Subject: Small motorised linear stage for our connector testers

Hello,

We build benchtop machines that test electrical connectors. We need a small single-axis linear stage, driven by a stepper motor, to carry the fixture. We would take 1,000 a year and can pay about €150 each.

It lies level and travels 100 mm at 80 mm/s with 10 kg centred on its table. It must push with 70 N at full speed, and with 120 N in short pushes at creep, both measured at the table's top face. Standing still with the power on, it must hold 200 N along the travel, in line with its drive. Under load the table may dip by 0.1 mm at most between the ends and the middle of the travel. We need increments of 0.05 mm or finer, and can live with 0.2 mm of lost motion on reversing. Expect one stroke out and back a minute, one shift a day.

The space is 300 mm long, 70 mm wide and 70 mm high, leads aside. The stage stands on a light frame, so 2 kg is the limit. The room is dry, 10 to 35 °C, with some dust.

Our fixtures take four M4 screws, 30 mm apart along the travel and 40 mm across, which reach 4 mm into the table. Our machine floors have four M4 screws from below, in two rows 40 mm apart. Along the travel their spacing varies from 60 to 120 mm, and they stand 5 mm above the floor. We keep NEMA 17 motors as spares, so please use that mounting face. Our driver gives 1.7 A a phase from a 24 V, 3 A supply. The mean draw should stay within 20 W.

Your own shop, which machines small metal parts, would make it. We know that it has no grinder, and we can't pay more than €3,000 for tooling.

Regards

# The design

**What the forces ask of a NEMA 17 motor**

A 44 mm long motor at 1.7 A holds 0.48 N m. I count on 0.25 N m at 600 rpm, and on 0.48 × 0.707 − 0.02 = 0.32 N m when stepping slowly. Three cases size the drive: 70 N at 80 mm/s, 120 N at creep and 200 N at rest.

| Drive | At the brief's limits | Verdict |
|---|---|---|
| Belt, 32 mm a turn | 200 N at rest asks 200 × 0.032 / 2π = 1.0 N m | Too much without a reducer |
| Screw, 2 mm lead | 80 mm/s asks 2,400 rpm | A stepper has little torque left there |
| Ball screw, 5 mm lead | 960 rpm, low friction, little backlash | Works, but costs more for accuracy that isn't asked |
| Trapezoidal screw, 8 mm lead | 600 rpm, 0.04 mm a full step | Chosen |

The price and the 0.2 mm of lost motion decide for the trapezoidal screw. It is Tr8 with four starts of 2 mm pitch. At an efficiency of 0.54:

- 70 N takes 70 × 0.008 / (2π × 0.54) = 0.17 N m of the 0.25.
- 120 N takes 0.28 N m of the 0.32.
- 200 N at rest puts at most 200 × 0.008 / 2π = 0.25 N m on the motor, which holds 0.48.

**Fitting the travel into the length**

The motor sits in line. Beside the stage it would make the width 60 + 42 = 102 mm, against 70 allowed. Along the 200 mm base lie a 22.5 bay for the coupling, a 15 bearing block, 112.5 of free travel and a 50 carriage. The 100 mm stroke leaves 6.25 mm to the stop at each end. With two 10 mm plates and the motor, the stage is 264 long.

**Guiding the table with two bushes**

| Guide | For | Against |
|---|---|---|
| Profile rail and block | Takes moments well | Dearer, and needs a true seat along the base |
| Two shafts, two bushes on each | Carriage of 60 or more; fits in 300 mm | Two more bushes and a longer carriage to pay for |
| Two shafts, one bush on each | 50 mm carriage, shafts bought finished | Limited moment |

I take the third for its price. The table's face is kept 17 mm above the screw, so 70 N gives 1.2 N m of pitch and 120 N gives 2.0 N m. I estimate that the bushes take 1.8 N m running and 2.8 N m as a static limit beside the payload. The short pushes pass the running figure, so the guide as drawn falls short for them. Before release it needs the second bush on each shaft and the longer carriage, and the bushes' life under the pushes is still to be tested.

The shafts span 162.5 mm between block and end plate. With 50 N on each 12 mm shaft at mid-span, the dip is 50 × 162.5³ / (48 × 206,000 × 1,018) = 0.02 mm. That takes both ends as free to tilt; the one bonded in the block makes the shaft stiffer still. A thinner shaft could pass too, but its smaller bush gives away moment.

**Keeping thrust off the motor**

Against a push inwards, a stepper's rotor is held only by a spring washer, so the screw needs its own fixed bearings. Two 6 × 22 × 7 ball bearings sit in the block, one on each side of a 1 mm web. The web takes thrust both ways, whatever the press fit does in the warmth. Its shear at 200 N is 200 / (π × 22 × 1) = 2.9 MPa.

A thin M6 × 0.75 lock nut draws the inner rings and a 0.9 shim against the screw's shoulder. The shim is 0.1 thinner than the web, which takes up the bearings' end play. At 1 N m the nut clamps with about 1 / (0.2 × 0.006) = 830 N, well above the thrust. The screw's far tip floats in a third bearing in the end plate. A helical coupling carries torque only.

**Hiding the nut behind the stop**

Block and end plate are the hard stops. The brass nut lies in a pocket in the carriage's motor side, with its screw heads 0.5 mm below the face, so the carriage itself strikes. The nut's seat is reamed in one set-up with the bush seats, because an offset nut would bind.

**A floor that suits every machine**

Fixed threads can't follow a spacing of 60 to 120 mm. Slots can: four square M4 nuts slide in the two outer slots underneath, 40 mm apart. That calls for an extruded base. Its section also brings cores at M4 tapping size for the plate screws, and voids that bring it to 0.33 kg. Both plates end 0.3 mm above the floor, so that the base alone seats.

**Materials and processes**

The aluminium pieces weigh about 0.7 kg. In steel they would weigh 2.0 kg and bring the stage to nearly 3 kg. Dies for four castings don't fit in €3,000, so the plates, block and carriage are milled. With no grinder, running surfaces are bought finished.

| Piece | Material | Process, and what it asks |
|---|---|---|
| Base | Aluminium 6063-T6 | Extruded, sawn, ends milled, tapped; constant section |
| Motor plate, end plate | Aluminium 6061-T6 | Milled; bore and shaft pockets in one set-up |
| Bearing block | Aluminium 6061-T6 | Milled; second seat probed from the shaft holes |
| Carriage | Aluminium 6061-T6 | Milled; bush and nut seats in one set-up |
| Guide shafts | Hardened shaft steel, chromed | Sawn, ends turned |
| Lead screw, nut | Stainless 304, brass | Bought as a matched pair, screw ends machined |
| Motor, coupling, bushes, bearings, fasteners | – | Bought |

**Leads**

Only the carriage travels, and it has no wiring. Four leads leave the motor's rear cap downwards, curl through the 18 mm under the motor and end in a keyed 3 A plug.

**Assembly and service**

1. Press the bearings, with the shim, and the dowels into the block. Dowel it to the base and screw it from below.
2. Push the shafts through the block. Fit bushes and nut to the carriage, and slide it on.
3. Turn the screw through the nut to its shoulder, and tighten the lock nut.
4. Fix the coupling on the motor and the motor on its plate, then fit the plate. Tighten the coupling's screw-side hub last, so that the motor's bearings take no thrust.
5. Slide in the square nuts, and fit the end plate with its bearing.
6. Run retaining compound into the block's shaft holes.

The shafts stay dry in the plates' pockets, with 0.3 mm of end play, since steel and aluminium change length differently with heat. For service, each plate comes off with three screws, the motor plate once the coupling's screw-side hub is loosened. With the end plate off, the carriage runs off the screw.

**Check against the brief**

| Target | Verdict |
|---|---|
| 100 mm travel | Met: 112.5 between stops |
| 80 mm/s with 70 N | Met by calculation; motor torque at speed to be tested |
| 10 kg, centred | Met by calculation: 50 N on each bush, rated 410 |
| 120 N at creep | Missed as drawn: the motor gives 135 N, but 2.0 N m is above the bushes' running 1.8, though within their static 2.8; a second bush on each shaft is needed, then a life test |
| 200 N at rest, in line | Met by calculation, if the driver keeps its full 1.7 A at rest; at half current the motor's 0.24 N m would fall just short of the 0.25 |
| Dip of 0.1 mm | Met: 0.02 from the shafts |
| 0.05 mm increments | Met: 0.04 |
| 0.2 mm lost motion | To be tested on each stage: nut 0.1, accepted up to 0.15 |
| Duty | To be tested: nut wear |
| 300 × 70 × 70 mm | Met: 264 × 60 × 60 |
| 2 kg | Met: about 1.6 |
| Dust, 10 to 35 °C | Bearings shielded, bushes sealed; the open, greased screw is to be tested. The 25 °C shift the shafts against the base by 210 × 0.000012 × 25 = 0.06 mm, within their 0.3 of end play |
| Fixture, floor and motor interfaces | Fixture met: M4 at 30 × 40 mm, threads 4.5 deep for 4. Floor met: nuts slide to 60 to 120 apart, slots 5.4 deep for screws 5 high. Motor face met, for spare motors whose shaft stands out 22 mm at most; a longer one would meet the screw and must be cut back, so I have to ask the buyer for that length |
| 1.7 A, 24 V, 20 W mean | Met by calculation: 2 × 1.7² × 1.8 Ω = 10 W in the windings, some 21 W only while moving |
| €150, €3,000 tooling, 1,000 a year | Not costed; bought parts with the two added bushes, machining and the base's die must be priced before release. Served by the plain screw, extruded base and bought shafting |
| No grinder | Met |

Trade-offs I accept:

- A running load of 10 kg, 18 mm off centre along the travel, uses up the whole 1.8 N m. At the table's face, only about 165 N can be held at rest.
- The screw doesn't lock itself, so an upright load would sink with the power off.
- There is no encoder or switch, so lost steps go unnoticed.
- The table is level with the block and end plate. A fixture that overhangs by more than 6 mm needs spacers.
- The table's threads are only 4.5 mm deep, with 0.9 mm of metal between the drilled holes and the bush seats.

design.py (build123d, millimetres) builds the pieces and their assembly, and ends with product, the parts list, where each made piece names the folder of its shop programs. Its other words: bodies: what moves as one, the first standing still; joins: how the copies of a body hold; joints: a tree, each at 0 in the pose drawn; stops: copies that meet at the end of a range; couples: gears, screws, belts and cables; cables: drawn only; order: each copy with the way it comes from, and how far; show: about six seconds of the product at work; carries: the load of its use; yearly: how many are made in a year; spec: the ratings, loads, sizes and flows of such a product; lead: screwed in along its way; drives: what moves each axis; tools: tool points with their payload; tolerances: datums, sizes and fits that matter, by piece. Part 1 of 2:

FILE: design.py
"""Lead screw linear stage: NEMA 17 stepper, Tr8 x 8 screw, two 12 mm shafts, 20 x 60 slotted base."""
import math

from build123d import *


# Every piece is built with Z along the travel and Y up. In the product, x = 0 where the base meets the motor plate.

# Layout
WIDTH = 60
AXIS_HEIGHT = 39  # screw and shafts above the floor
DECK = 17  # tops of carriage, block and end plate above the screw
SHAFT_SPACING = 37
BAY = 22.5  # motor plate to bearing block
STROKE = 100  # in use; the stops lie a little further apart
CARRIAGE_X = 106.5  # the carriage's motor-side face
LEAD_IN = 0.3  # chamfer at the mouth of seats and threads

# Socket cap screws, ISO 4762, by thread: pitch, head diameter, key, clearance hole
PITCH = {3: 0.5, 4: 0.7}
HEAD_D = {3: 5.5, 4: 7}
KEY = {3: 2.5, 4: 3}
CLEARANCE = {3: 3.4, 4: 4.5}
M3, M4 = 3, 4
FRAME_SCREW_L = 16
DRIVE_SCREW_L = 10  # motor and nut
SET_SCREW_L = 6
SET_SCREW_KEY = 1.5

# Base: 20 x 60 profile with narrow slots for DIN 562 M4 square nuts
BASE_L = 200
CELL = 20
CELLS = 3
BASE_CORNER_R = 0.5
SLOT_W = 4.2
SLOT_LIP = 2
CHAMBER_W = 8
CHAMBER_H = 3.4
CHAMBER_BEVEL = 1.2
SLOT_R = 0.4
VOID_W = 8.8
VOID_H = 16.4
VOID_R = 1
CORE_THREAD_L = 12.5
BLOCK_SCREW_SPACING = 2 * CELL
BLOCK_SCREW_SINK_D = 7.5
BLOCK_SCREW_SINK = 12

# Square nuts DIN 562 M4, captive in the two outer slots underneath; the stage is bolted down by them
SLOT_NUT_AF = 7
SLOT_NUT_T = 2.2
SLOT_NUT_SPAN = 100  # as delivered; they slide to suit the machine's holes

# Dowels ISO 8734, pressed into the block's foot; a hole and a slot in the base's solid corners take them
DOWEL_D = 3
DOWEL_L = 10
DOWEL_EDGE = 0.3
DOWEL_SPACING = 54
DOWEL_SEAT = 2.98
DOWEL_SEAT_L = 6.5
DOWEL_HOLE_D = 3.01
DOWEL_HOLE_L = 4
DOWEL_SLOT_L = 3.6  # across the base
DOWEL_DRILL = 2.8
DOWEL_AIR = 1  # drilled on under the reamed length

# Motor plate and end plate
PLATE_T = 10
PLATE_CORNER = 3
PLATE_LIFT = 0.3  # the base alone seats on the bench, whatever the profile's height
MOTOR_PLATE_H = 60
END_PLATE_H = AXIS_HEIGHT + DECK
FRAME_SINK_D = 8
FRAME_SINK = 5
POCKET_D = 12.01  # close location fit, by which the shafts set both plates; left dry, so that the plates come off
POCKET_DEPTH = 5
PILOT_BORE = 22  # NEMA 17 pilot, H7
MOTOR_HOLE_PITCH = 31  # NEMA 17 hole square
MOTOR_SINK_D = 6.5
MOTOR_SINK = 4
SPARE_HOLE_D = 5
SPARE_HOLE_PITCH = 20
END_HOLE_D = 12
END_BEARING_SINK = 0.3  # the carriage stops on the plate, clear of the bearing
END_RELIEF = 0.4  # keeps the pocket's floor off the inner ring

# Ball bearing 636-2Z, ISO 15, with C3 clearance for its pressed outer ring
BEARING_BORE = 6
BEARING_D = 22
BEARING_W = 7
BEARING_INNER_D = 11.5
BEARING_SHIELD_D = 19.4
BEARING_SHIELD_SINK = 0.3
BEARING_SHIELD_T = 0.25
BEARING_CRIMP_W = 0.5  # the shield's rolled rim, and the notches in it
BEARING_CRIMPS = 8
BEARING_LAND_D = 17.2
BEARING_BALLS = 7
BEARING_BALL_D = 4
BEARING_BALL_CIRCLE = 14.6
BEARING_PLAY = 0.01
BEARING_EDGE = 0.3
BEARING_SEAT = 21.98  # press fit for the outer ring
BEARING_SHOULDER_D = 19  # bears on the outer ring only

# Bearing block
BLOCK_T = 15
BLOCK_BELOW = AXIS_HEIGHT - CELL
BLOCK_THREAD_L = 9.2
BLOCK_DRILL_L = 10.8
WEB_T = BLOCK_T - 2 * BEARING_W  # between the two bearings; it takes the thrust both ways

# Guide shafts, 12 h6
SHAFT_D = 12
SHAFT_HOLE_D = 12.03  # in the block, with room for retaining compound
SHAFT_END_PLAY = 0.3
SHAFT_L = BASE_L + 2 * POCKET_DEPTH - SHAFT_END_PLAY
SHAFT_CHAMFER = 0.5

# Linear ball bush LM12UU
BUSH_D = 21
BUSH_L = 30
BUSH_BORE = 12.04
BUSH_EDGE = 0.4
BUSH_GROOVE_SPAN = 23
BUSH_GROOVE_W = 1.3
BUSH_GROOVE_D = 20
BUSH_SEAL_D = 17.4
BUSH_SEAL_SINK = 0.6

# Carriage
CARRIAGE_L = 50
CARRIAGE_BELOW = 15
BUSH_SEAT = 21.05  # room for retaining compound; a press fit would pinch the balls
BUSH_SHOULDER_L = (CARRIAGE_L - BUSH_L) / 2  # the bushes lie under the middle of the table
BUSH_SHOULDER_D = 19
SCREW_PASSAGE_D = 10.5
TABLE_HOLES_ALONG = 30
TABLE_HOLES_ACROSS = 40
TABLE_THREAD_L = 4.5  # the load's screws go 4 deep, at 2 N m; a longer one binds in the run-out, well above the bush
TABLE_DRILL_L = 5.6  # blind, so that no grit gets into the bores
NUT_SEAT_D = 10  # H7, centres the nut
NUT_SEAT_L = 11
NUT_POCKET_W = 12.5
NUT_POCKET_H = 24
NUT_POCKET_R = 3.5
NUT_POCKET_DEPTH = 7
NUT_THREAD_L = 7.5
NUT_DRILL_L = 9

# Lead screw Tr8 x 8 (P2), right-handed; bought rolled, with its ends machined for a fixed and a floating bearing
SCREW_D = 8
SCREW_ROOT_D = 6.2  # as such screws are rolled, shallower than DIN 103, so the journals lie under it
THREAD_PITCH = 2
THREAD_STARTS = 4
LEAD = THREAD_STARTS * THREAD_PITCH
THREAD_ANGLE = 30
FLANK = math.tan(math.radians(THREAD_ANGLE / 2))
SCREW_GROOVE_W = 0.8  # at the root
SCREW_L = 194.5
JOURNAL_D = 5.99  # sliding fit in the bearings
JOURNAL_L = 18.5  # with the lock nut's thread
DRIVE_END_D = 4.99  # in the coupling; the lock nut passes over it
DRIVE_END_L = 6.5
TIP_L = 8
JOURNAL_CHAMFER = 0.4
FLAT_DEPTH = 0.5  # for the set screw
FLAT_L = 6

# Fixed end: a thin nut ISO 4035 M6 x 0.75 draws both inner rings and the shim between them against the screw's shoulder
LOCK_D = 6
LOCK_PITCH = 0.75
LOCK_THREAD_L = 4.5
LOCK_RELIEF_D = 5
LOCK_RELIEF_W = 1.2
LOCK_NUT_AF = 10
LOCK_NUT_T = 3
BEARING_SET = 0.05  # each inner ring is drawn in by this much, which takes up its bearing's end play
SHIM_D = 12
SHIM_T = WEB_T - 2 * BEARING_SET  # picked by gauging the web and the pair

# Lead nut with a narrow flange, bought matched to the screw
NUT_D = 9.98  # 10 f7
NUT_L = 15
NUT_BOSS = 1.5
NUT_FLANGE_D = 22
NUT_FLANGE_W = 11
NUT_FLANGE_T = 3.5
NUT_HOLE_SPACING = 16
NUT_HOLE_D = 3.5
NUT_BORE = 6.5
NUT_MAJOR_D = 8.3
BACKLASH = 0.1  # less would leave the screw too little room sideways
NUT_GROOVE_W = THREAD_PITCH + BACKLASH - SCREW_GROOVE_W - (NUT_MAJOR_D - SCREW_ROOT_D) * FLANK  # at the major diameter

# Helical beam coupling, bought
COUPLING_D = 20
COUPLING_L = 20
COUPLING_BORE = 5
COUPLING_RELIEF_D = 7  # the coils stay clear of the shafts
COUPLING_CHAMFER = 0.5
COUPLING_GAP = 0.5  # to the lock nut's thread
SLIT_W = 0.5
SLIT_PITCH = 2
SLIT_TURNS = 4
COUPLING_HUB = (COUPLING_L - SLIT_TURNS * SLIT_PITCH - 2 * SLIT_W) / 2

# Stepper motor, NEMA 17, bought as one unit
MOTOR_SIDE = 42
MOTOR_L = 44
CAP_T = 7
CAP_CORNER = 4.5
STACK_L = MOTOR_L - 2 * CAP_T
STACK_CORNER_D = 50
STACK_CORNER_R = 3
NOTCH_PITCH = 2  # every fourth lamination shows its index notch
NOTCH_W = 1.2
NOTCH_T = 0.5
NOTCH_OFFSET = 2.5
PILOT_D = 21.97
PILOT_H = 2
MOTOR_SHAFT_D = 4.99
MOTOR_SHAFT_L = 20  # the short stock length, which leaves room in the bay for the lock nut
MOTOR_FLAT_L = 15
MOTOR_THREAD_L = 4.5
POLES = 8
POLE_TEETH = 6
POLE_W = 4
SHOE_D = 29
SHOE_GAP = 1.4
STATOR_BORE = 26
YOKE_AF = 36.6
ROTOR_D = 25.9
ROTOR_TEETH = 50
TOOTH_GAP = 0.9
TOOTH_DEPTH = 0.8
ROTOR_RING_L = 14.2
ROTOR_GAP = 0.6
MAGNET_D = 22
MAGNET_T = 3
FORMER_AF = 38
FORMER_T = 0.5
FORMER_RIM = 3.2
COIL_BUILD = 2.4
COIL_INNER_R = 14.8
COIL_DEPTH = 3.2
TAIL_D = 0.5
TAIL_R = 16
CAP_ROOM = 5.7
CAP_BOSS_D = 20
CAP_HOLE_D = 9
ROTOR_BEARING_D = 16  # 625
ROTOR_BEARING_W = 5
ROTOR_BEARING_INNER_D = 8
ROTOR_SPACER = 1.2
WAVE_WASHER_D = 15.6
WAVE_WASHER_BORE = 12.8
WAVE_WASHER_H = 0.6
CASE_SINK_D = 6
CASE_SINK = 2.5
CASE_HEAD_H = 2.2
BOARD_W = 14
BOARD_H = 6
BOARD_T = 0.8
GROMMET_W = 8.4
GROMMET_T = 2.8
GROMMET_PROUD = 0.8

# Motor leads
WIRES = 4
WIRE_D = 1.4  # 24 AWG
WIRE_PITCH = 1.6
# Each lead curls forward under the motor: places in the product, and its heading there
LEAD_CURLS = {
    "blue": [([-47.5, -7, 13], [1, -0.9, 0]), ([-33, -10, 13.5], [1, 0.3, -0.1])],
    "red": [([-46.5, -5, 13.5], [1, -0.7, 0]), ([-34, -8, 14.5], [1, 0.3, -0.1])],
    "green": [([-46.5, -4.5, 10], [1, -0.7, -0.3]), ([-35, -7, 9.5], [1, 0.2, -0.1])],
    "yellow": [([-45, -2.5, 9.5], [1, -0.7, -0.2]), ([-35, -5.5, 10.5], [1, 0.2, -0.1])],
}

# Plug on the leads, JST XH, 4 poles
PLUG_W = 12.3
PLUG_T = 4.1
PLUG_L = 7.5
PLUG_PITCH = 2.5
PLUG_CELL = 1.9
PLUG_RIB = 0.8
PLUG_PIN = 0.7
PLUG_NOSE = 0.8
PLUG_X, PLUG_Y = 180, 44

# Places along the travel
BLOCK_FACE_X = BAY + BLOCK_T
BLOCK_SCREW_X = BAY + BLOCK_T / 2
END_SEAT_DEPTH = BEARING_W + END_BEARING_SINK
SHOULDER_Z = DRIVE_END_L + JOURNAL_L
SCREW_X = BLOCK_FACE_X - BEARING_SET - SHOULDER_Z
COUPLING_X = SCREW_X + DRIVE_END_L - COUPLING_GAP - COUPLING_L
NUT_SEAT_X = CARRIAGE_X + NUT_POCKET_DEPTH
NUT_X = NUT_SEAT_X - NUT_FLANGE_T - NUT_BOSS
SCREW_TURN = (NUT_X - SCREW_X - THREAD_PITCH / 2) % THREAD_PITCH * -360 / LEAD  # at this angle the threads mesh
TRAVEL = (BLOCK_FACE_X - CARRIAGE_X, BASE_L - CARRIAGE_L - CARRIAGE_X)
STROKE_START = (sum(TRAVEL) - STROKE) / 2
ROTOR_HALF = ROTOR_RING_L + ROTOR_GAP / 2
ROTOR_BEARING_Z = (-MOTOR_L / 2 + ROTOR_HALF + ROTOR_SPACER, -MOTOR_L / 2 - ROTOR_HALF - ROTOR_SPACER - ROTOR_BEARING_W)
BOARD_Z = -CAP_T - STACK_L - FORMER_RIM - BOARD_T
WIRE_Z = BOARD_Z - WIRE_D / 2

# Patterns across the travel, from the screw's axis
SHAFTS = [(side * SHAFT_SPACING / 2, 0) for side in (-1, 1)]
CORES = [((k - (CELLS - 1) / 2) * CELL, CELL / 2 - AXIS_HEIGHT) for k in range(CELLS)]
MOTOR_HOLES = [(a * MOTOR_HOLE_PITCH / 2, b * MOTOR_HOLE_PITCH / 2) for a, b in ((-1, -1), (1, -1), (1, 1), (-1, 1))]
SPARE_HOLES = [(a * SPARE_HOLE_PITCH / 2, b * SPARE_HOLE_PITCH / 2) for a, b in ((-1, -1), (1, -1), (1, 1), (-1, 1))]
NUT_HOLES = [(0, side * NUT_HOLE_SPACING / 2) for side in (-1, 1)]
BLOCK_SCREWS = [side * BLOCK_SCREW_SPACING / 2 for side in (-1, 1)]
DOWELS = [side * DOWEL_SPACING / 2 for side in (-1, 1)]
SLOT_NUTS = [((BASE_L + end * SLOT_NUT_SPAN) / 2, side * CELL) for end in (-1, 1) for side in (-1, 1)]
# The coupling's set screws, two a hub: place along it, angle from the flats, and the shaft's radius under the tip
SET_SCREWS = [(z, way, d / 2 - (0 if way else FLAT_DEPTH))
              for z, d, second in ((COUPLING_HUB / 2, MOTOR_SHAFT_D, -90), (COUPLING_L - COUPLING_HUB / 2, DRIVE_END_D, 90)) for way in (0, second)]

LOW = (Align.CENTER, Align.CENTER, Align.MIN)
HIGH = (Align.CENTER, Align.CENTER, Align.MAX)


def facing_back(z):
    """A face at z that looks toward the motor."""
    return Plane((0, 0, z), x_dir=(-1, 0, 0), z_dir=(0, 0, -1))


def seat(d, depth, lead_in=LEAD_IN):
    """The room of a flat-bottomed hole with a chamfered mouth, from z = 0 down."""
    with BuildPart(mode=Mode.PRIVATE) as room:
        with BuildSketch(Plane.XZ):
            Polygon((0, 0), (0, -depth), (d / 2, -depth), (d / 2, -lead_in), (d / 2 + lead_in, 0), align=None)
        revolve(axis=Axis.Z)
    return room.part


def dowel_room(d, depth):
    """The room of a blind reamed hole, with its drilled end, from z = 0 down."""
    reamed = seat(d, depth)
    with BuildPart(mode=Mode.PRIVATE) as room:
        add(reamed)
        Cylinder(DOWEL_DRILL / 2, depth + DOWEL_AIR, align=HIGH)
    return room.part


def thread_groove(floor_d, floor_w, mouth_d):
    """One turn of one start of the trapezoidal thread; it begins on +X at z = 0."""
    mouth_w = floor_w + abs(mouth_d - floor_d) * FLANK
    corners = [(floor_d / 2, -floor_w / 2), (mouth_d / 2, -mouth_w / 2), (mouth_d / 2, mouth_w / 2), (floor_d / 2, floor_w / 2)]
    with BuildPart(mode=Mode.PRIVATE) as groove:
        with BuildSketch(Plane.XZ):
            Polygon(*(corners if mouth_d > floor_d else corners[::-1]), align=None)
        with BuildLine() as path:
            Helix(LEAD, LEAD, floor_d / 2)
        sweep(path=path.line, is_frenet=True)
    return groove.part


def base_section():
    """The extruded section: eight T-slots, three cores at the M4 tap size and two voids."""
    floor = -SLOT_LIP - CHAMBER_H
    half = [(SLOT_W / 2, 1), (SLOT_W / 2, -SLOT_LIP), (CHAMBER_W / 2, -SLOT_LIP), (CHAMBER_W / 2, floor + CHAMBER_BEVEL), (CHAMBER_W / 2 - CHAMBER_BEVEL, floor)]
    mouths = [Location((x, side * CELL / 2), 90 - 90 * side) for x, _ in CORES for side in (-1, 1)]
    mouths += [Location((side * WIDTH / 2, 0), -90 * side) for side in (-1, 1)]
    with BuildSketch(mode=Mode.PRIVATE) as section:
        RectangleRounded(WIDTH, CELL, BASE_CORNER_R)
        plain = section.vertices()
        with Locations(*mouths):
            Polygon(*[(-x, y) for x, y in half], *half[::-1], align=None, mode=Mode.SUBTRACT)
        fillet([v for v in section.vertices() if all((v.center() - p.center()).length > SLOT_R for p in plain)], SLOT_R)
        with GridLocations(CELL, 0, CELLS, 1):
            Circle((M4 - PITCH[M4]) / 2, mode=Mode.SUBTRACT)
        with GridLocations(CELL, 0, CELLS - 1, 1):
            RectangleRounded(VOID_W, VOID_H, VOID_R, mode=Mode.SUBTRACT)
    return section.sketch


def make_base():
    """Origin: the middle of the section at the motor end."""
    section, dowel_hole = base_section(), dowel_room(DOWEL_HOLE_D, DOWEL_HOLE_L)
    round_hole, slot = (Plane((x, CELL / 2, BLOCK_SCREW_X), x_dir=(1, 0, 0), z_dir=(0, 1, 0)) for x in DOWELS)
    with BuildPart() as base:
        extrude(section, amount=BASE_L, dir=(0, 0, 1))
        with Locations(facing_back(0), Plane.XY.offset(BASE_L)):  # the cores are tapped for the plate screws
            with GridLocations(CELL, 0, CELLS, 1):
                Cylinder(M4 / 2, CORE_THREAD_L, align=HIGH, mode=Mode.SUBTRACT)
        with Locations(*[Plane((x, -CELL / 2, BLOCK_SCREW_X), z_dir=(0, -1, 0)) for x in BLOCK_SCREWS]):  # block screws
            CounterBoreHole(CLEARANCE[M4] / 2, BLOCK_SCREW_SINK_D / 2, BLOCK_SCREW_SINK, CELL)
        with Locations(round_hole):  # for the block's dowels
            add(dowel_hole, mode=Mode.SUBTRACT)
        with BuildSketch(slot):
            SlotOverall(DOWEL_SLOT_L, DOWEL_HOLE_D)
        extrude(amount=-DOWEL_HOLE_L, mode=Mode.SUBTRACT)
    return base.part


def plate_outline(height):
    """Corners of a plate whose top is at this height above the floor, clockwise from the lower left, from the screw's axis."""
    top = height - AXIS_HEIGHT
    left = [(-WIDTH / 2, PLATE_LIFT - AXIS_HEIGHT), (-WIDTH / 2, top - PLATE_CORNER), (-WIDTH / 2 + PLATE_CORNER, top)]
    return left + [(-x, y) for x, y in left[::-1]]


def plate_blank(height):
    """What both plates share: outline, shaft pockets in the inner face at z = 0, and sunk screws from the outer face."""
    pocket = seat(POCKET_D, POCKET_DEPTH)
    with BuildPart(mode=Mode.PRIVATE) as plate:
        with BuildSketch():
            Polygon(*plate_outline(height)[::-1], align=None)
        extrude(amount=-PLATE_T)
        with Locations(*SHAFTS):
            add(pocket, mode=Mode.SUBTRACT)
        with Locations(facing_back(-PLATE_T)):
            with Locations(*CORES):
                CounterBoreHole(CLEARANCE[M4] / 2, FRAME_SINK_D / 2, FRAME_SINK, PLATE_T)
    return plate.part


def make_motor_plate():
    """Origin: on the screw's axis in the inner face. The outer face takes a NEMA 17 motor."""
    blank, pilot = plate_blank(MOTOR_PLATE_H), seat(PILOT_BORE, PLATE_T)
    with BuildPart() as plate:
        add(blank)
        with Locations(facing_back(-PLATE_T)):
            add(pilot, mode=Mode.SUBTRACT)
        with Locations(*MOTOR_HOLES):
            CounterBoreHole(CLEARANCE[M3] / 2, MOTOR_SINK_D / 2, MOTOR_SINK, PLATE_T)
        with Locations(*SPARE_HOLES):
            Hole(SPARE_HOLE_D / 2, PLATE_T)
    return plate.part


def make_end_plate():
    """Origin: on the screw's axis in the inner face."""
    blank, pocket = plate_blank(END_PLATE_H), seat(BEARING_SEAT, END_SEAT_DEPTH)
    with BuildPart() as plate:
        add(blank)
        add(pocket, mode=Mode.SUBTRACT)
        CounterBoreHole(END_HOLE_D / 2, BEARING_SHOULDER_D / 2, END_SEAT_DEPTH + END_RELIEF, PLATE_T)
    return plate.part


def make_bearing_block():
    """Origin: on the screw's axis in the carriage-side face. Each face takes a bearing, against the web between them."""
    bearing_seat, shaft_hole, thread = seat(BEARING_SEAT, BEARING_W), seat(SHAFT_HOLE_D, BLOCK_T / 2), seat(M4, BLOCK_THREAD_L)
    dowel_seat = dowel_room(DOWEL_SEAT, DOWEL_SEAT_L)
    with BuildPart() as block:
        with Locations((0, (DECK - BLOCK_BELOW) / 2)):
            Box(WIDTH, DECK + BLOCK_BELOW, BLOCK_T, align=HIGH)
        with Locations(Plane.XY, facing_back(-BLOCK_T)):
            add(bearing_seat, mode=Mode.SUBTRACT)
            with Locations(*SHAFTS):
                add(shaft_hole, mode=Mode.SUBTRACT)
        Hole(BEARING_SHOULDER_D / 2, BLOCK_T)
        with Locations(*[Plane((x, -BLOCK_BELOW, -BLOCK_T / 2), z_dir=(0, -1, 0)) for x in BLOCK_SCREWS]):
            add(thread, mode=Mode.SUBTRACT)
            Cylinder((M4 - PITCH[M4]) / 2, BLOCK_DRILL_L, align=HIGH, mode=Mode.SUBTRACT)
        with Locations(*[Plane((x, -BLOCK_BELOW, -BLOCK_T / 2), z_dir=(0, -1, 0)) for x in DOWELS]):
            add(dowel_seat, mode=Mode.SUBTRACT)
    return block.part


def make_carriage():
    """Origin: on the screw's axis in the motor-side face."""
    bush_seat, passage = seat(BUSH_SEAT, CARRIAGE_L - BUSH_SHOULDER_L), seat(SCREW_PASSAGE_D, CARRIAGE_L - NUT_POCKET_DEPTH - NUT_SEAT_L)
    table_thread, nut_seat, nut_thread = seat(M4, TABLE_THREAD_L), seat(NUT_SEAT_D, NUT_SEAT_L), seat(M3, NUT_THREAD_L, LEAD_IN / 2)
    with BuildPart() as carriage:
        with Locations((0, (DECK - CARRIAGE_BELOW) / 2)):
            Box(WIDTH, DECK + CARRIAGE_BELOW, CARRIAGE_L, align=LOW)
        with Locations((0, 0, CARRIAGE_L)):
            add(passage, mode=Mode.SUBTRACT)
            with Locations(*SHAFTS):
                add(bush_seat, mode=Mode.SUBTRACT)
                Hole(BUSH_SHOULDER_D / 2, CARRIAGE_L)
        with BuildSketch():  # the nut lies below the face, which is the stop
            RectangleRounded(NUT_POCKET_W, NUT_POCKET_H, NUT_POCKET_R)
        extrude(amount=NUT_POCKET_DEPTH, mode=Mode.SUBTRACT)
        with Locations(facing_back(NUT_POCKET_DEPTH)):
            add(nut_seat, mode=Mode.SUBTRACT)
            with Locations(*NUT_HOLES):
                add(nut_thread, mode=Mode.SUBTRACT)
                Cylinder((M3 - PITCH[M3]) / 2, NUT_DRILL_L, align=HIGH, mode=Mode.SUBTRACT)
        with Locations(Plane((0, DECK, CARRIAGE_L / 2), x_dir=(1, 0, 0), z_dir=(0, 1, 0))):  # M4 for the load
            with GridLocations(TABLE_HOLES_ACROSS, TABLE_HOLES_ALONG, 2, 2):
                add(table_thread, mode=Mode.SUBTRACT)
                Cylinder((M4 - PITCH[M4]) / 2, TABLE_DRILL_L, align=HIGH, mode=Mode.SUBTRACT)
    return carriage.part


def make_guide_shaft():
    with BuildPart() as shaft:
        Cylinder(SHAFT_D / 2, SHAFT_L, align=LOW)
        chamfer(shaft.edges().filter_by(GeomType.CIRCLE), SHAFT_CHAMFER)
    return shaft.part


# Bought parts


def make_lead_screw():
    """Origin: the end at the motor. The shoulder behind the journal bears on the block's inner ring; the flat looks to +Y."""
    end, r, crest, edge, thread_end = DRIVE_END_D / 2, JOURNAL_D / 2, SCREW_D / 2, JOURNAL_CHAMFER, SCREW_L - TIP_L
    groove = thread_groove(SCREW_ROOT_D, SCREW_GROOVE_W, SCREW_D + 0.4)
    with BuildPart() as screw:
        with BuildSketch(Plane.XZ):
            Polygon((0, 0), (end - edge, 0), (end, edge), (end, DRIVE_END_L), (r - edge, DRIVE_END_L), (r, DRIVE_END_L + edge), (r, SHOULDER_Z), (crest, SHOULDER_Z),
                    (crest, thread_end - (crest - r)), (r, thread_end), (r, SCREW_L - edge), (r - edge, SCREW_L), (0, SCREW_L), align=None)
            with Locations((LOCK_RELIEF_D / 2, DRIVE_END_L + LOCK_THREAD_L)):  # run-out of the lock nut's thread
                Rectangle(r, LOCK_RELIEF_W, align=Align.MIN, mode=Mode.SUBTRACT)
        revolve(axis=Axis.Z)
        with Locations((0, end - FLAT_DEPTH, 0)):
            Box(JOURNAL_D, r, FLAT_L, align=(Align.CENTER, Align.MIN, Align.MIN), mode=Mode.SUBTRACT)
        with Locations(*[(0, 0, z) for z in range(0, math.ceil(thread_end) + 1, THREAD_PITCH) if z > SHOULDER_Z - LEAD - 1]):
            add(groove, mode=Mode.SUBTRACT)
    return screw.part


def make_lead_nut():
    """Origin: the end of the short boss."""
    groove = thread_groove(NUT_MAJOR_D, NUT_GROOVE_W, NUT_BORE - 0.4)
    with BuildPart() as nut:
        Cylinder(NUT_D / 2, NUT_L, align=LOW)
        chamfer(nut.edges().filter_by(GeomType.CIRCLE), LEAD_IN)
        with BuildSketch(Plane.XY.offset(NUT_BOSS)):
            Circle(NUT_FLANGE_D / 2)
            Rectangle(NUT_FLANGE_W, 2 * NUT_FLANGE_D, mode=Mode.INTERSECT)
            with Locations(*NUT_HOLES):
                Circle(NUT_HOLE_D / 2, mode=Mode.SUBTRACT)
        extrude(amount=NUT_FLANGE_T)
        Hole(NUT_BORE / 2)
        with Locations(*[(0, 0, z) for z in range(-LEAD, NUT_L + THREAD_PITCH, THREAD_PITCH)]):
            add(groove, mode=Mode.SUBTRACT)
    return nut.part


def make_coupling():
    """Origin: the end at the motor. It is the same both ways round."""
    bore = seat(COUPLING_BORE, COUPLING_HUB)
    with BuildPart(mode=Mode.PRIVATE) as turn:
        with BuildSketch(Plane.XZ):
            with Locations((COUPLING_BORE / 2, 0)):
                Rectangle(COUPLING_D / 2, SLIT_W, align=(Align.MIN, Align.CENTER))
        with BuildLine() as path:
            Helix(SLIT_PITCH, SLIT_PITCH, COUPLING_D / 2)
        sweep(path=path.line, is_frenet=True)
    with BuildPart() as coupling:
        Cylinder(COUPLING_D / 2, COUPLING_L, rotation=(0, 0, 225), align=LOW)
        chamfer(coupling.edges().filter_by(GeomType.CIRCLE), COUPLING_CHAMFER)
        with Locations(facing_back(0), Plane.XY.offset(COUPLING_L)):
            add(bore, mode=Mode.SUBTRACT)
        with Locations((0, 0, COUPLING_L / 2)):
            Cylinder(COUPLING_RELIEF_D / 2, COUPLING_L - 2 * COUPLING_HUB, mode=Mode.SUBTRACT)
        with Locations(*[Location((0, 0, COUPLING_HUB + SLIT_W + k * SLIT_PITCH), 270) for k in range(SLIT_TURNS)]):
            add(turn.part, mode=Mode.SUBTRACT)
        with Locations(*[Rot(0, 0, way) * Location((0, 0, z), (-90, 0, 0)) for z, way, _ in SET_SCREWS]):
            Cylinder(M3 / 2, COUPLING_D, align=LOW, mode=Mode.SUBTRACT)
    return coupling.part


def make_cap_screw(d, length):
    with BuildPart() as screw:
        Cylinder(HEAD_D[d] / 2, d, align=LOW)
        chamfer(screw.edges().group_by(Axis.Z)[-1], d / 10)
        Cylinder(d / 2, length, align=HIGH)
        chamfer(screw.edges().group_by(Axis.Z)[0], d * 0.12)
        with BuildSketch(Plane.XY.offset(d)):
            RegularPolygon(KEY[d] / 2, 6, major_radius=False)
        extrude(amount=-d * 0.55, mode=Mode.SUBTRACT)
    return screw.part


def make_set_screw():
    with BuildPart() as screw:
        Cylinder(M3 / 2, SET_SCREW_L, align=HIGH)
        chamfer(screw.edges().group_by(Axis.Z)[0], M3 * 0.12)
        with BuildSketch():
            RegularPolygon(SET_SCREW_KEY / 2, 6, major_radius=False)
        extrude(amount=-SET_SCREW_L / 3, mode=Mode.SUBTRACT)
    return screw.part


def make_lock_nut():
    r, corner = LOCK_NUT_AF / 2, LOCK_NUT_AF / math.sqrt(3)
    edge = 0.8 * (corner - r)
    with BuildPart() as nut:
        with BuildSketch(Plane.XZ):
            Polygon((LOCK_D / 2, 0), (r, 0), (corner, edge), (corner, LOCK_NUT_T - edge), (r, LOCK_NUT_T), (LOCK_D / 2, LOCK_NUT_T), align=None)
        revolve(axis=Axis.Z)
        with BuildSketch():
            RegularPolygon(r, 6, major_radius=False)
        extrude(amount=LOCK_NUT_T, mode=Mode.INTERSECT)
    return nut.part


def make_slot_nut():
    with BuildPart() as nut:
        Box(SLOT_NUT_AF, SLOT_NUT_AF, SLOT_NUT_T, align=LOW)
        Hole(M4 / 2)
    return nut.part


def make_dowel():
    with BuildPart() as dowel:
        Cylinder(DOWEL_D / 2, DOWEL_L, align=LOW)
        chamfer(dowel.edges().filter_by(GeomType.CIRCLE), DOWEL_EDGE)
    return dowel.part


def make_ring(outside, bore, width, edge=0):
    """A shim, washer, magnet or plain bearing ring."""
    with BuildPart(mode=Mode.PRIVATE) as ring:
        Cylinder(outside / 2, width, align=LOW)
        Hole(bore / 2)
        if edge:
            chamfer(ring.edges().filter_by(GeomType.CIRCLE), edge)
    return ring.part


def make_bearing_outer_ring():
    """The outer ring with its balls and both shields; each shield has a rolled, notched rim and a step at the inner ring."""
    r, rim, land, lip, sink = BEARING_D / 2, BEARING_SHIELD_D / 2, BEARING_LAND_D / 2, BEARING_INNER_D / 2 + 0.1, BEARING_SHIELD_SINK
    shield = [(lip, 2 * sink), (lip + sink, 2 * sink), (lip + 2 * sink, sink), (land, sink)]
    half = [*[(x, z + BEARING_SHIELD_T) for x, z in shield[::-1]], *shield, (land + sink, 2 * sink),
            (rim - BEARING_CRIMP_W, 2 * sink), (rim - BEARING_CRIMP_W, sink / 2), (rim, sink / 2), (rim, 0), (r - BEARING_EDGE, 0), (r, BEARING_EDGE)]
    with BuildPart() as ring:
        with BuildSketch(Plane.XZ):
            Polygon(*half, *[(x, BEARING_W - z) for x, z in half[::-1]], align=None)
        revolve(axis=Axis.Z)
        with Locations((0, 0, 0), (0, 0, BEARING_W)):
            with PolarLocations(rim - BEARING_CRIMP_W / 2, BEARING_CRIMPS):
                Box(BEARING_CRIMP_W + sink, BEARING_CRIMP_W, 3 * sink, mode=Mode.SUBTRACT)
        with Locations((0, 0, BEARING_W / 2)):
            with PolarLocations(BEARING_BALL_CIRCLE / 2, BEARING_BALLS, 90):
                Sphere(BEARING_BALL_D / 2, rotation=(0, 90, 0))
    return ring.part


def make_bearing_inner_ring():
    blank = make_ring(BEARING_INNER_D, BEARING_BORE, BEARING_W, BEARING_EDGE / 2)
    with BuildPart() as ring:
        add(blank)
        with Locations((0, 0, BEARING_W / 2)):
            Torus(BEARING_BALL_CIRCLE / 2, BEARING_BALL_D / 2 + BEARING_PLAY, mode=Mode.SUBTRACT)
    return ring.part


def make_ball_bush():
    with BuildPart() as bush:
        Cylinder(BUSH_D / 2, BUSH_L, align=LOW)
        chamfer(bush.edges().filter_by(GeomType.CIRCLE), BUSH_EDGE)
        with Locations(*[(0, 0, (BUSH_L + side * (BUSH_GROOVE_SPAN - BUSH_GROOVE_W)) / 2) for side in (-1, 1)]):
            Cylinder(BUSH_D, BUSH_GROOVE_W, mode=Mode.SUBTRACT)
            Cylinder(BUSH_GROOVE_D / 2, BUSH_GROOVE_W)
        with Locations(facing_back(0), Plane.XY.offset(BUSH_L)):  # the seals lie inside the sleeve
            CounterBoreHole(BUSH_BORE / 2, BUSH_SEAL_D / 2, BUSH_SEAL_SINK, BUSH_L)
    return bush.part


def motor_cap():
    """An end cap from z = 0 down, hollowed from below for the coils, round a boss for the bearing."""
    with BuildPart(mode=Mode.PRIVATE) as cap:
        Box(MOTOR_SIDE, MOTOR_SIDE, CAP_T, align=HIGH)
        chamfer(cap.edges().filter_by(Axis.Z), CAP_CORNER)
        chamfer(cap.edges().group_by(Axis.Z)[-1], LEAD_IN)
        with BuildSketch(Plane.XY.offset(-CAP_T)):
            RegularPolygon(FORMER_AF / 2 + 0.1, POLES, major_radius=False, rotation=180 / POLES)
            Circle(CAP_BOSS_D / 2, mode=Mode.SUBTRACT)
        extrude(amount=CAP_ROOM, mode=Mode.SUBTRACT)
        with Locations((0, 0, ROTOR_BEARING_Z[0] + ROTOR_BEARING_W)):
            Cylinder(ROTOR_BEARING_D / 2, CAP_T, align=HIGH, mode=Mode.SUBTRACT)
    return cap.part


def make_motor_front_cap():
    """Origin, as for most fixed parts of the motor: the middle of the mounting face."""
    blank = motor_cap()
    with BuildPart() as cap:
        add(blank)
        Cylinder(PILOT_D / 2, PILOT_H, align=LOW)
        chamfer(cap.edges().group_by(Axis.Z)[-1], LEAD_IN)
        Hole(CAP_HOLE_D / 2)
        with Locations(*MOTOR_HOLES):
            Hole(M3 / 2, CAP_T)
    return cap.part


def make_motor_rear_cap():
    blank = motor_cap()
    with BuildPart() as cap:
        with Locations(facing_back(-MOTOR_L)):
            add(blank)
            Hole(CAP_HOLE_D / 2, CAP_T)
            with Locations(*MOTOR_HOLES):
                CounterBoreHole(CLEARANCE[M3] / 2, CASE_SINK_D / 2, CASE_SINK, CAP_T)
        with Locations((0, 0, ROTOR_BEARING_Z[1])):  # room for the wave washer
            Cylinder(ROTOR_BEARING_D / 2, WAVE_WASHER_H, align=HIGH, mode=Mode.SUBTRACT)
        with Locations((0, -MOTOR_SIDE / 2, WIRE_Z)):  # window for the grommet
            Box(GROMMET_W, MOTOR_SIDE - YOKE_AF, GROMMET_T, mode=Mode.SUBTRACT)
    return cap.part


def winding_slots():
    """The eight slots between the stator's poles."""
    with BuildSketch(mode=Mode.PRIVATE) as slots:
        RegularPolygon(YOKE_AF / 2, POLES, major_radius=False, rotation=180 / POLES)
        Circle(SHOE_D / 2, mode=Mode.SUBTRACT)
        with PolarLocations(YOKE_AF / 2, POLES):
            Rectangle(YOKE_AF - STATOR_BORE, POLE_W, mode=Mode.SUBTRACT)
        with PolarLocations(SHOE_D / 2, POLES, 180 / POLES):
            Rectangle(SHOE_D - STATOR_BORE + 1, SHOE_GAP)
    return slots.sketch


def make_motor_stator():
    slots = winding_slots()
    notches = round(STACK_L / NOTCH_PITCH)
    with BuildPart() as stator:
        with BuildSketch(Plane.XY.offset(-CAP_T)) as lamination:
            Rectangle(MOTOR_SIDE, MOTOR_SIDE)
            Circle(STACK_CORNER_D / 2, mode=Mode.INTERSECT)
            fillet([v for v in lamination.vertices() if abs(v.X * v.Y) > 1], STACK_CORNER_R)
            Circle(STATOR_BORE / 2, mode=Mode.SUBTRACT)
            add(slots, mode=Mode.SUBTRACT)
            with Locations(*[Rot(0, 0, 360 * (pole / POLES + (k - POLE_TEETH / 2) / ROTOR_TEETH)) * Pos(STATOR_BORE / 2) for pole in range(POLES) for k in range(1, POLE_TEETH)]):
                Rectangle(2 * TOOTH_DEPTH, TOOTH_GAP, mode=Mode.SUBTRACT)
            with Locations(*MOTOR_HOLES):
                Circle(CLEARANCE[M3] / 2, mode=Mode.SUBTRACT)
        extrude(amount=-STACK_L)
        with Locations(*[Rot(0, 0, 90 * side) * Pos(MOTOR_SIDE / 2, -NOTCH_OFFSET, -CAP_T - (k + 0.5) * NOTCH_PITCH) for side in range(4) for k in range(notches)]):
            Box(NOTCH_W, NOTCH_W, NOTCH_T, mode=Mode.SUBTRACT)
    return stator.part


def make_motor_coil_formers():
    """One on each end of the stack; origin in the middle of the stack."""
    slots = winding_slots()
    ends = (Plane.XY.offset(STACK_L / 2), facing_back(-STACK_L / 2))
    with BuildPart() as formers:
        with BuildSketch(*ends):
            RegularPolygon(FORMER_AF / 2, POLES, major_radius=False, rotation=180 / POLES)
            Circle(STATOR_BORE / 2 + TOOTH_DEPTH, mode=Mode.SUBTRACT)
            add(slots, mode=Mode.SUBTRACT)
        extrude(amount=FORMER_T)
        with BuildSketch(*ends):
            RegularPolygon(FORMER_AF / 2, POLES, major_radius=False, rotation=180 / POLES)
            RegularPolygon(YOKE_AF / 2, POLES, major_radius=False, rotation=180 / POLES, mode=Mode.SUBTRACT)
        extrude(amount=FORMER_RIM)
    return formers.part


def make_motor_winding():
    """A coil round each pole, with the ends of both phases led into the board; origin in the middle of the stack."""
    with BuildPart() as winding:
        with BuildSketch(*[Plane(Rot(0, 0, 360 * k / POLES) * Plane.YZ.offset(COIL_INNER_R).location) for k in range(POLES)]):
            RectangleRounded(POLE_W + 2 * COIL_BUILD, STACK_L + 2 * (FORMER_T + COIL_BUILD), COIL_BUILD)
            Rectangle(POLE_W, STACK_L + 2 * FORMER_T, mode=Mode.SUBTRACT)
        extrude(amount=COIL_DEPTH)
        with Locations((0, -TAIL_R, BOARD_Z + MOTOR_L / 2)):
            with GridLocations(WIRE_PITCH, 0, WIRES, 1):
                Cylinder(TAIL_D / 2, BOARD_T + FORMER_RIM / 2, align=LOW)
    return winding.part


def make_motor_bearing_rings(outside, bore, edge=0):
    """The like rings of the front and the rear bearing."""
    ring = make_ring(outside, bore, ROTOR_BEARING_W, edge)
    with BuildPart() as rings:
        with Locations(*[(0, 0, z) for z in ROTOR_BEARING_Z]):
            add(ring)
    return rings.part


def make_motor_rotor():
    """Two toothed rings, half a tooth apart, round the magnet; origin in the middle of the stack."""
    with BuildPart() as rotor:
        for side in (-1, 1):
            with BuildSketch(Plane.XY.offset(side * ROTOR_GAP / 2)):
                Circle(ROTOR_D / 2)
                with PolarLocations(ROTOR_D / 2, ROTOR_TEETH, side * 90 / ROTOR_TEETH):
                    Rectangle(2 * TOOTH_DEPTH, TOOTH_GAP, mode=Mode.SUBTRACT)
                Circle(MOTOR_SHAFT_D / 2, mode=Mode.SUBTRACT)
            extrude(amount=side * ROTOR_RING_L)
        Cylinder(MAGNET_D / 2, MAGNET_T, mode=Mode.SUBTRACT)
    return rotor.part


def make_motor_shaft():
    """With a spacer on each side of the rotor; the flat looks to +Y."""
    with BuildPart() as shaft:
        with Locations((0, 0, ROTOR_BEARING_Z[1])):
            Cylinder(MOTOR_SHAFT_D / 2, MOTOR_SHAFT_L - ROTOR_BEARING_Z[1], align=LOW)
        chamfer(shaft.edges().filter_by(GeomType.CIRCLE), LEAD_IN)
        with Locations((0, 0, ROTOR_BEARING_Z[0] - ROTOR_SPACER), (0, 0, ROTOR_BEARING_Z[1] + ROTOR_BEARING_W)):
            Cylinder(ROTOR_BEARING_INNER_D / 2 - LEAD_IN, ROTOR_SPACER, align=LOW)
        with Locations((0, MOTOR_SHAFT_D / 2 - FLAT_DEPTH, MOTOR_SHAFT_L)):
            Box(MOTOR_SHAFT_D, MOTOR_SHAFT_D, MOTOR_FLAT_L, align=(Align.CENTER, Align.MIN, Align.MAX), mode=Mode.SUBTRACT)
    return shaft.part


def make_motor_case_screws():
    """Four pan heads with a cross recess; they share the front cap's threads with the mounting screws."""
    with BuildPart() as screws:
        with Locations(facing_back(CASE_SINK - MOTOR_L)):
            with Locations(*MOTOR_HOLES):
                Cylinder(HEAD_D[M3] / 2, CASE_HEAD_H, align=LOW)
                Cylinder(M3 / 2, MOTOR_L - CASE_SINK - MOTOR_THREAD_L, align=HIGH)
                fillet(screws.edges().group_by(Axis.Z)[0], CASE_HEAD_H / 2)
                with Locations(*[Location((0, 0, CASE_HEAD_H), angle) for angle in (0, 90)]):
                    Box(M3, M3 / 4, CASE_HEAD_H, mode=Mode.SUBTRACT)
    return screws.part


def make_motor_lead_board():
    """Joins the coils' ends to the four leads."""
    with BuildPart() as board:
        with Locations((0, -FORMER_AF / 2, BOARD_Z)):
            Box(BOARD_W, BOARD_H, BOARD_T, align=(Align.CENTER, Align.MIN, Align.MIN))
        with Locations((0, -TAIL_R, BOARD_Z)):
            with GridLocations(WIRE_PITCH, 0, WIRES, 1):
                Hole(TAIL_D / 2)
    return board.part


def make_motor_grommet():
    wall = (MOTOR_SIDE - FORMER_AF) / 2 - 0.1
    with BuildPart() as grommet:
        with BuildSketch(Plane((0, -MOTOR_SIDE / 2 + wall, WIRE_Z), x_dir=(1, 0, 0), z_dir=(0, -1, 0))):
            Rectangle(GROMMET_W, GROMMET_T)
            with GridLocations(WIRE_PITCH, 0, WIRES, 1):
                Circle(WIRE_D / 2, mode=Mode.SUBTRACT)
        extrude(amount=wall + GROMMET_PROUD)
    return grommet.part


def make_plug():
    """The leads enter at z = 0; two ribs key it in its header."""
    with BuildPart() as plug:
        with BuildSketch():
            Rectangle(PLUG_W, PLUG_T)
            with Locations((0, (PLUG_T + PLUG_RIB) / 2)):
                with GridLocations((WIRES - 1) * PLUG_PITCH, 0, 2, 1):
                    Rectangle(PLUG_RIB, PLUG_RIB)
        extrude(amount=PLUG_L)
        with GridLocations(PLUG_PITCH, 0, WIRES, 1):
            Box(PLUG_CELL, PLUG_CELL, PLUG_L - PLUG_NOSE, align=LOW, mode=Mode.SUBTRACT)
            Box(PLUG_CELL / 2, PLUG_CELL / 2, PLUG_L, align=LOW, mode=Mode.SUBTRACT)
    return plug.part


def make_plug_contacts():
    """A crimped socket for each lead."""
    with BuildPart() as contacts:
        with BuildSketch(Plane.XY.offset(PLUG_L / 4)):
            with GridLocations(PLUG_PITCH, 0, WIRES, 1):
                Rectangle(PLUG_CELL, PLUG_CELL)
                Rectangle(PLUG_PIN, PLUG_PIN, mode=Mode.SUBTRACT)
        extrude(amount=PLUG_L * 3 / 4 - PLUG_NOSE)
    return contacts.part


def ahead(x, y=0, up=0):
    """The place of a piece whose Z points away from the motor, measured from the screw's axis."""
    return Location(Plane((x, y, AXIS_HEIGHT + up), x_dir=(0, 1, 0), z_dir=(1, 0, 0)))


def behind(x, y=0, up=0):
    """The same with Z toward the motor."""
    return Location(Plane((x, y, AXIS_HEIGHT + up), x_dir=(0, -1, 0), z_dir=(-1, 0, 0)))


def turning(x):
    """The place of a piece that turns with the screw."""
    return ahead(x) * Rot(0, 0, SCREW_TURN)

if __name__ == "__main__":
    shaft, bush = make_guide_shaft(), make_ball_bush()
    frame_screw, drive_screw = make_cap_screw(M4, FRAME_SCREW_L), make_cap_screw(M3, DRIVE_SCREW_L)
    set_screw, slot_nut, dowel = make_set_screw(), make_slot_nut(), make_dowel()
    outer_ring, inner_ring = make_bearing_outer_ring(), make_bearing_inner_ring()
    bearings = (BAY, BLOCK_FACE_X - BEARING_W, BASE_L + END_BEARING_SINK)
    motor, stack_x = ahead(-PLATE_T), -PLATE_T - MOTOR_L / 2
    plug = ahead(PLUG_X, PLUG_Y, PLUG_T / 2 - AXIS_HEIGHT)
    assembly = Compound(children=[
        ahead(0, 0, CELL / 2 - AXIS_HEIGHT) * make_base(),  # Base-1
        ahead(0) * make_motor_plate(),  # Motor plate-1
        behind(BASE_L) * make_end_plate(),  # End plate-1
        ahead(BLOCK_FACE_X) * make_bearing_block(),  # Bearing block-1
        *[ahead((BASE_L - SHAFT_L) / 2, y) * shaft for y, _ in SHAFTS],  # Guide shaft
        *[behind(FRAME_SINK - PLATE_T, y, up) * frame_screw for y, up in CORES],  # Frame screw
        *[ahead(BASE_L + PLATE_T - FRAME_SINK, y, up) * frame_screw for y, up in CORES],  # Frame screw
        *[Location((BLOCK_SCREW_X, y, BLOCK_SCREW_SINK), (180, 0, 0)) * frame_screw for y in BLOCK_SCREWS],  # Frame screw
        *[Location((BLOCK_SCREW_X, y, CELL + DOWEL_SEAT_L - DOWEL_L)) * dowel for y in DOWELS],  # Dowel
        *[Location((x, y, SLOT_LIP)) * slot_nut for x, y in SLOT_NUTS],  # Slot nut
        *[ahead(x) * outer_ring for x in bearings],  # Bearing outer ring
        *[ahead(x + way * BEARING_SET) * inner_ring for x, way in zip(bearings, (1, -1, 0))],  # Bearing inner ring
        turning(SCREW_X) * make_lead_screw(),  # Lead screw-1
        ahead(BAY + BEARING_SET + BEARING_W) * make_ring(SHIM_D, BEARING_BORE, SHIM_T),  # Shim ring-1
        turning(BAY + BEARING_SET - LOCK_NUT_T) * make_lock_nut(),  # Lock nut-1
        turning(COUPLING_X) * make_coupling(),  # Coupling-1
        *[turning(COUPLING_X) * Rot(0, 0, way) * Location((0, tip + SET_SCREW_L, z), (-90, 0, 0)) * set_screw for z, way, tip in SET_SCREWS],  # Set screw
        ahead(CARRIAGE_X) * make_carriage(),  # Carriage-1
        *[ahead(CARRIAGE_X + BUSH_SHOULDER_L, y) * bush for y, _ in SHAFTS],  # Linear ball bush
        ahead(NUT_X) * make_lead_nut(),  # Lead nut-1
        *[behind(NUT_SEAT_X - NUT_FLANGE_T, y, up) * drive_screw for y, up in NUT_HOLES],  # Nut screw
        *[ahead(-MOTOR_SINK, y, up) * drive_screw for y, up in MOTOR_HOLES],  # Motor screw
        motor * make_motor_front_cap(),  # Motor front cap-1
        motor * make_motor_stator(),  # Motor stator-1
        motor * make_motor_rear_cap(),  # Motor rear cap-1
        ahead(stack_x) * make_motor_coil_formers(),  # Motor coil formers-1
        ahead(stack_x) * make_motor_winding(),  # Motor winding-1
        turning(-PLATE_T) * make_motor_shaft(),  # Motor shaft-1
        turning(stack_x) * make_motor_rotor(),  # Motor rotor-1
        ahead(stack_x - MAGNET_T / 2) * make_ring(MAGNET_D, MOTOR_SHAFT_D, MAGNET_T),  # Motor magnet-1
        motor * make_motor_bearing_rings(ROTOR_BEARING_D, ROTOR_BEARING_INNER_D + 0.1, BEARING_EDGE),  # Motor bearing outer rings-1
        motor * make_motor_bearing_rings(ROTOR_BEARING_INNER_D, MOTOR_SHAFT_D),  # Motor bearing inner rings-1
        motor * Pos(0, 0, ROTOR_BEARING_Z[1] - WAVE_WASHER_H) * make_ring(WAVE_WASHER_D, WAVE_WASHER_BORE, WAVE_WASHER_H),  # Motor wave washer-1
        motor * make_motor_case_screws(),  # Motor case screws-1
        motor * make_motor_lead_board(),  # Motor lead board-1
        motor * make_motor_grommet(),  # Motor grommet-1
        plug * make_plug(),  # Plug-1
        plug * make_plug_contacts(),  # Plug contacts-1
    ])


def copies(name, last, first=1):
    return [f"{name}-{k}" for k in range(first, last + 1)]


def motor_part(material, finish, grams, **more):
    return {"bought": "NEMA stepper motor 17, 42 x 44, D shaft 5 x 20, 0.48 N m, 1.7 A", "material": material, "finish": finish, "grams": grams, **more}


def tapped(d, start, end):
    return {"male": False, "d": d, "pitch": PITCH[d], "from": start, "to": end}


def radial(angle, r=1, z=0):
    """A point at this angle from a piece's +Y, about its Z."""
    return [-r * math.sin(math.radians(angle)), r * math.cos(math.radians(angle)), z]


def lead(k, colour, curl):
    """One motor lead: from the board through the grommet, in a curl under the motor, then along the floor to the plug."""
    x, across, rest = WIRE_Z - PLATE_T, k - (WIRES - 1) / 2, WIRE_D / 2 + 0.1
    y, beside = across * WIRE_PITCH, PLUG_Y - across * PLUG_PITCH
    way = [([x, y, AXIS_HEIGHT - TAIL_R], [0, 0, -1]), ([x, y, AXIS_HEIGHT - MOTOR_SIDE / 2 - GROMMET_PROUD], [0, 0, -1]), *curl,
           ([-2 * PLATE_T - y, WIDTH / 2 - CELL / 2, rest], [0, 1, 0]), ([0, PLUG_Y - y, rest], [1, 0, 0]),
           ([PLUG_X - 2 * CELL, PLUG_Y - y, rest], [1, 0, 0]), ([PLUG_X + PLUG_L / 4, beside, PLUG_T / 2], [1, 0, 0])]
    return {"d": WIRE_D, "finish": f"{colour} plastic", "through": [["frame", at, heading] for at, heading in way]}


BEARING = "ball bearing 636-2Z/C3, 6 x 22 x 7"
PLUG = "JST XH plug, 4 poles, keyed, 250 V, 3 A"
BLACK_ANODISED = "#3a3c3d anodised aluminium"
MOTOR_TURNING = ["Motor shaft-1", "Motor rotor-1", "Motor magnet-1", "Motor bearing inner rings-1"]
MOTOR_FIXED = ["Motor front cap-1", "Motor stator-1", "Motor rear cap-1", "Motor coil formers-1", "Motor winding-1", "Motor bearing outer rings-1",
               "Motor wave washer-1", "Motor case screws-1", "Motor lead board-1", "Motor grommet-1"]
FROM_END, FROM_MOTOR = [1, 0, 0], [-1, 0, 0]
FROM_HUB = [[0, *radial(SCREW_TURN + way)[:2]] for _, way, _ in SET_SCREWS]
ON_AXIS = [0, 0, AXIS_HEIGHT]
TABLE = [CARRIAGE_X + CARRIAGE_L / 2, 0, AXIS_HEIGHT + DECK]
SEAT_BAND = [-0.008, 0.002]  # within N7: the outer rings are 0.009 to 0.028 tight
PAYLOAD_KG = 10
RATED_THRUST, PEAK_THRUST = 80, 135  # what the motor drives
HELD_THRUST = 200  # what the stage bears at rest, along the screw

product = {
    "name": "Lead screw linear stage, NEMA 17 stepper, 100 mm stroke",
    "yearly": 1000,
    "pieces": {
        "Base": {"folder": "base", "material": "aluminium 6063-T6", "finish": "silver anodised aluminium"},
        "Motor plate": {"folder": "motor_plate", "material": "aluminium 6061-T6", "finish": BLACK_ANODISED},
        "End plate": {"folder": "end_plate", "material": "aluminium 6061-T6", "finish": BLACK_ANODISED},
        "Bearing block": {"folder": "bearing_block", "material": "aluminium 6061-T6", "finish": BLACK_ANODISED},
        "Carriage": {"folder": "carriage", "material": "aluminium 6061-T6", "finish": BLACK_ANODISED},
        "Guide shaft": {"folder": "guide_shaft", "material": "hardened shaft steel", "finish": "chrome"},
        "Lead screw": {"bought": f"rolled lead screw Tr8 x 8 (P2), {SCREW_L} long, ends machined, journals 6 g6", "material": "stainless steel 304", "finish": "stainless steel", "grams": 57,
                       "threads": [{"male": True, "d": LOCK_D, "pitch": LOCK_PITCH, "from": [0, 0, DRIVE_END_L], "to": [0, 0, DRIVE_END_L + LOCK_THREAD_L]}]},
        "Lead nut": {"bought": "flanged lead screw nut Tr8 x 8 (P2), body 10 x 15, flange 22 x 11, backlash 0.1", "material": "brass", "finish": "brass", "grams": 8},
        "Coupling": {"bought": "helical beam coupling 20 x 20, bores 5 and 5, 1 N m, offset 0.25", "material": "aluminium 7075-T6", "finish": "aluminium", "grams": 14,
                     "threads": [tapped(M3, radial(way, COUPLING_D / 2, z), radial(way, COUPLING_BORE / 2, z)) for z, way, _ in SET_SCREWS]},
        "Linear ball bush": {"bought": "linear ball bush 12 x 21 x 30, standard, 410 N", "material": "bearing steel", "finish": "ground steel", "grams": 32},
        "Bearing outer ring": {"bought": BEARING, "material": "bearing steel", "finish": "ground steel", "grams": 10},
        "Bearing inner ring": {"bought": BEARING, "material": "bearing steel", "finish": "ground steel", "grams": 3.5},
        "Shim ring": {"bought": f"ground shim ring 6 x 12 x {SHIM_T:g}, steel, in steps of 0.02", "material": "steel", "finish": "steel", "grams": 0.6},
        "Dowel": {"bought": "hardened dowel pin 3 m6 x 10, steel, ISO 8734", "material": "hardened steel, 60 HRC", "finish": "ground steel", "grams": 0.55},
        "Slot nut": {"bought": "square nut DIN 562 M4, 7 x 7 x 2.2", "material": "steel", "finish": "zinc steel", "grams": 0.65, "threads": [tapped(M4, [0, 0, 0], [0, 0, SLOT_NUT_T])]},
        "Frame screw": {"bought": f"ISO4762 M4x{FRAME_SCREW_L}", "finish": "blackened steel"},
        "Motor screw": {"bought": f"ISO4762 M3x{DRIVE_SCREW_L}", "finish": "blackened steel"},
        # The nut's screws, the lock nut and the coupling's set screws go in with medium thread lock.
        "Nut screw": {"bought": f"ISO4762 M3x{DRIVE_SCREW_L}", "finish": "blackened steel"},
        "Lock nut": {"bought": f"ISO4035 M{LOCK_D}x{LOCK_PITCH}", "finish": "blackened steel"},
        "Set screw": {"bought": f"ISO4026 M3x{SET_SCREW_L}", "finish": "blackened steel"},
        "Motor front cap": motor_part("die-cast aluminium", "#3a3c3d paint", 20, threads=[tapped(M3, [x, y, 0], [x, y, -MOTOR_THREAD_L]) for x, y in MOTOR_HOLES]),
        "Motor rear cap": motor_part("die-cast aluminium", "#3a3c3d paint", 18),
        "Motor stator": motor_part("laminated steel", "#323334 paint", 150),
        "Motor coil formers": motor_part("nylon", "white plastic", 1),
        "Motor winding": motor_part("enamelled copper", "copper", 32),
        "Motor rotor": motor_part("laminated steel", "ground steel", 95),
        "Motor magnet": motor_part("neodymium magnet", "nickel", 8),
        "Motor shaft": motor_part("stainless steel 303", "ground steel", 10),
        "Motor bearing outer rings": motor_part("bearing steel", "ground steel", 7),
        "Motor bearing inner rings": motor_part("bearing steel", "ground steel", 2.4),
        "Motor wave washer": motor_part("spring steel", "blackened steel", 0.1),
        "Motor case screws": motor_part("steel", "zinc steel", 8),
        "Motor lead board": motor_part("FR4", "green plastic", 0.2),
        "Motor grommet": motor_part("nylon", "black plastic", 0.1),
        "Plug": {"bought": PLUG, "material": "nylon", "finish": "white plastic", "grams": 0.3},
        "Plug contacts": {"bought": PLUG, "material": "phosphor bronze", "finish": "tin", "grams": 0.3},
    },
    "bodies": {
        "frame": ["Base-1"],
        "carriage": ["Carriage-1", *copies("Linear ball bush", 2), "Lead nut-1", *copies("Nut screw", 2)],
        "screw": ["Lead screw-1", *copies("Bearing inner ring", 3), "Shim ring-1", "Lock nut-1", "Coupling-1", *copies("Set screw", 4), *MOTOR_TURNING],
    },
    "joins": [
        ["Bearing outer ring-1", "Bearing block-1", "press"],
        ["Bearing outer ring-2", "Bearing block-1", "press"],
        ["Bearing outer ring-3", "End plate-1", "press"],
        *[[bush, "Carriage-1", "glue"] for bush in copies("Linear ball bush", 2)],  # retaining compound, which cures with the carriage on its shafts and screw, at the block
        *[[shaft, "Bearing block-1", "glue"] for shaft in copies("Guide shaft", 2)],  # wicking retaining compound, run in when both plates are on
        *[[dowel, "Bearing block-1", "press"] for dowel in copies("Dowel", 2)],
    ],
    "joints": [
        {"name": "travel", "type": "slide", "on": "frame", "moves": "carriage", "at": [TABLE[0], 0, AXIS_HEIGHT], "axis": [1, 0, 0], "range": TRAVEL},
        {"name": "screw", "type": "hinge", "on": "frame", "moves": "screw", "at": ON_AXIS, "axis": [1, 0, 0]},
    ],
    "stops": [
        {"joint": "travel", "at": TRAVEL[0], "between": ["Carriage-1", "Bearing block-1"]},
        {"joint": "travel", "at": TRAVEL[1], "between": ["Carriage-1", "End plate-1"]},
    ],
    "couples": [{"follows": "screw", "drive": "travel", "ratio": -360 / LEAD, "between": ["Lead screw-1", "Lead nut-1"], "starts": THREAD_STARTS}],
    # Thrust = 2 pi x efficiency x torque / lead; the efficiency is 0.6 freshly greased, and is taken as 0.54.
    # Peak, at low speed: the motor steps against 0.707 of its 0.48 N m holding torque, less 0.02 of drag. Rated: 0.19 of its 0.25 N m at 600 rpm.
    # The screw doesn't lock itself, so an upright load sinks when the power is off. The machine that takes the stage guards its pinch points.
    "drives": [{"joint": "travel", "by": ["Motor stator-1", "Motor rotor-1"], "rated": RATED_THRUST, "peak": PEAK_THRUST, "speed": 80, "brake": False}],
    # With one bush a shaft, the table takes pitch or yaw of 1.8 N m running and 2.8 N m at rest beside its payload, and 3 kg upright.
    "tools": [{"on": "Carriage-1", "at": TABLE, "payload_kg": PAYLOAD_KG}],
    "carries": [{"on": ["Carriage-1"], "newtons": 10 * PAYLOAD_KG}],
    # Supply: one rail, 24 V 3 A, in the user's cabinet with the step-and-direction chopper driver (1.7 A a phase); the stop button there cuts it.
    # Motor: phase A on the red and blue leads, phase B on the green and yellow ones, 24 AWG, from the driver through the keyed 3 A plug.
    # The stage has no brake, encoder, switch or fan, and no cable moves.
    "cables": [lead(k, colour, curl) for k, (colour, curl) in enumerate(LEAD_CURLS.items())],
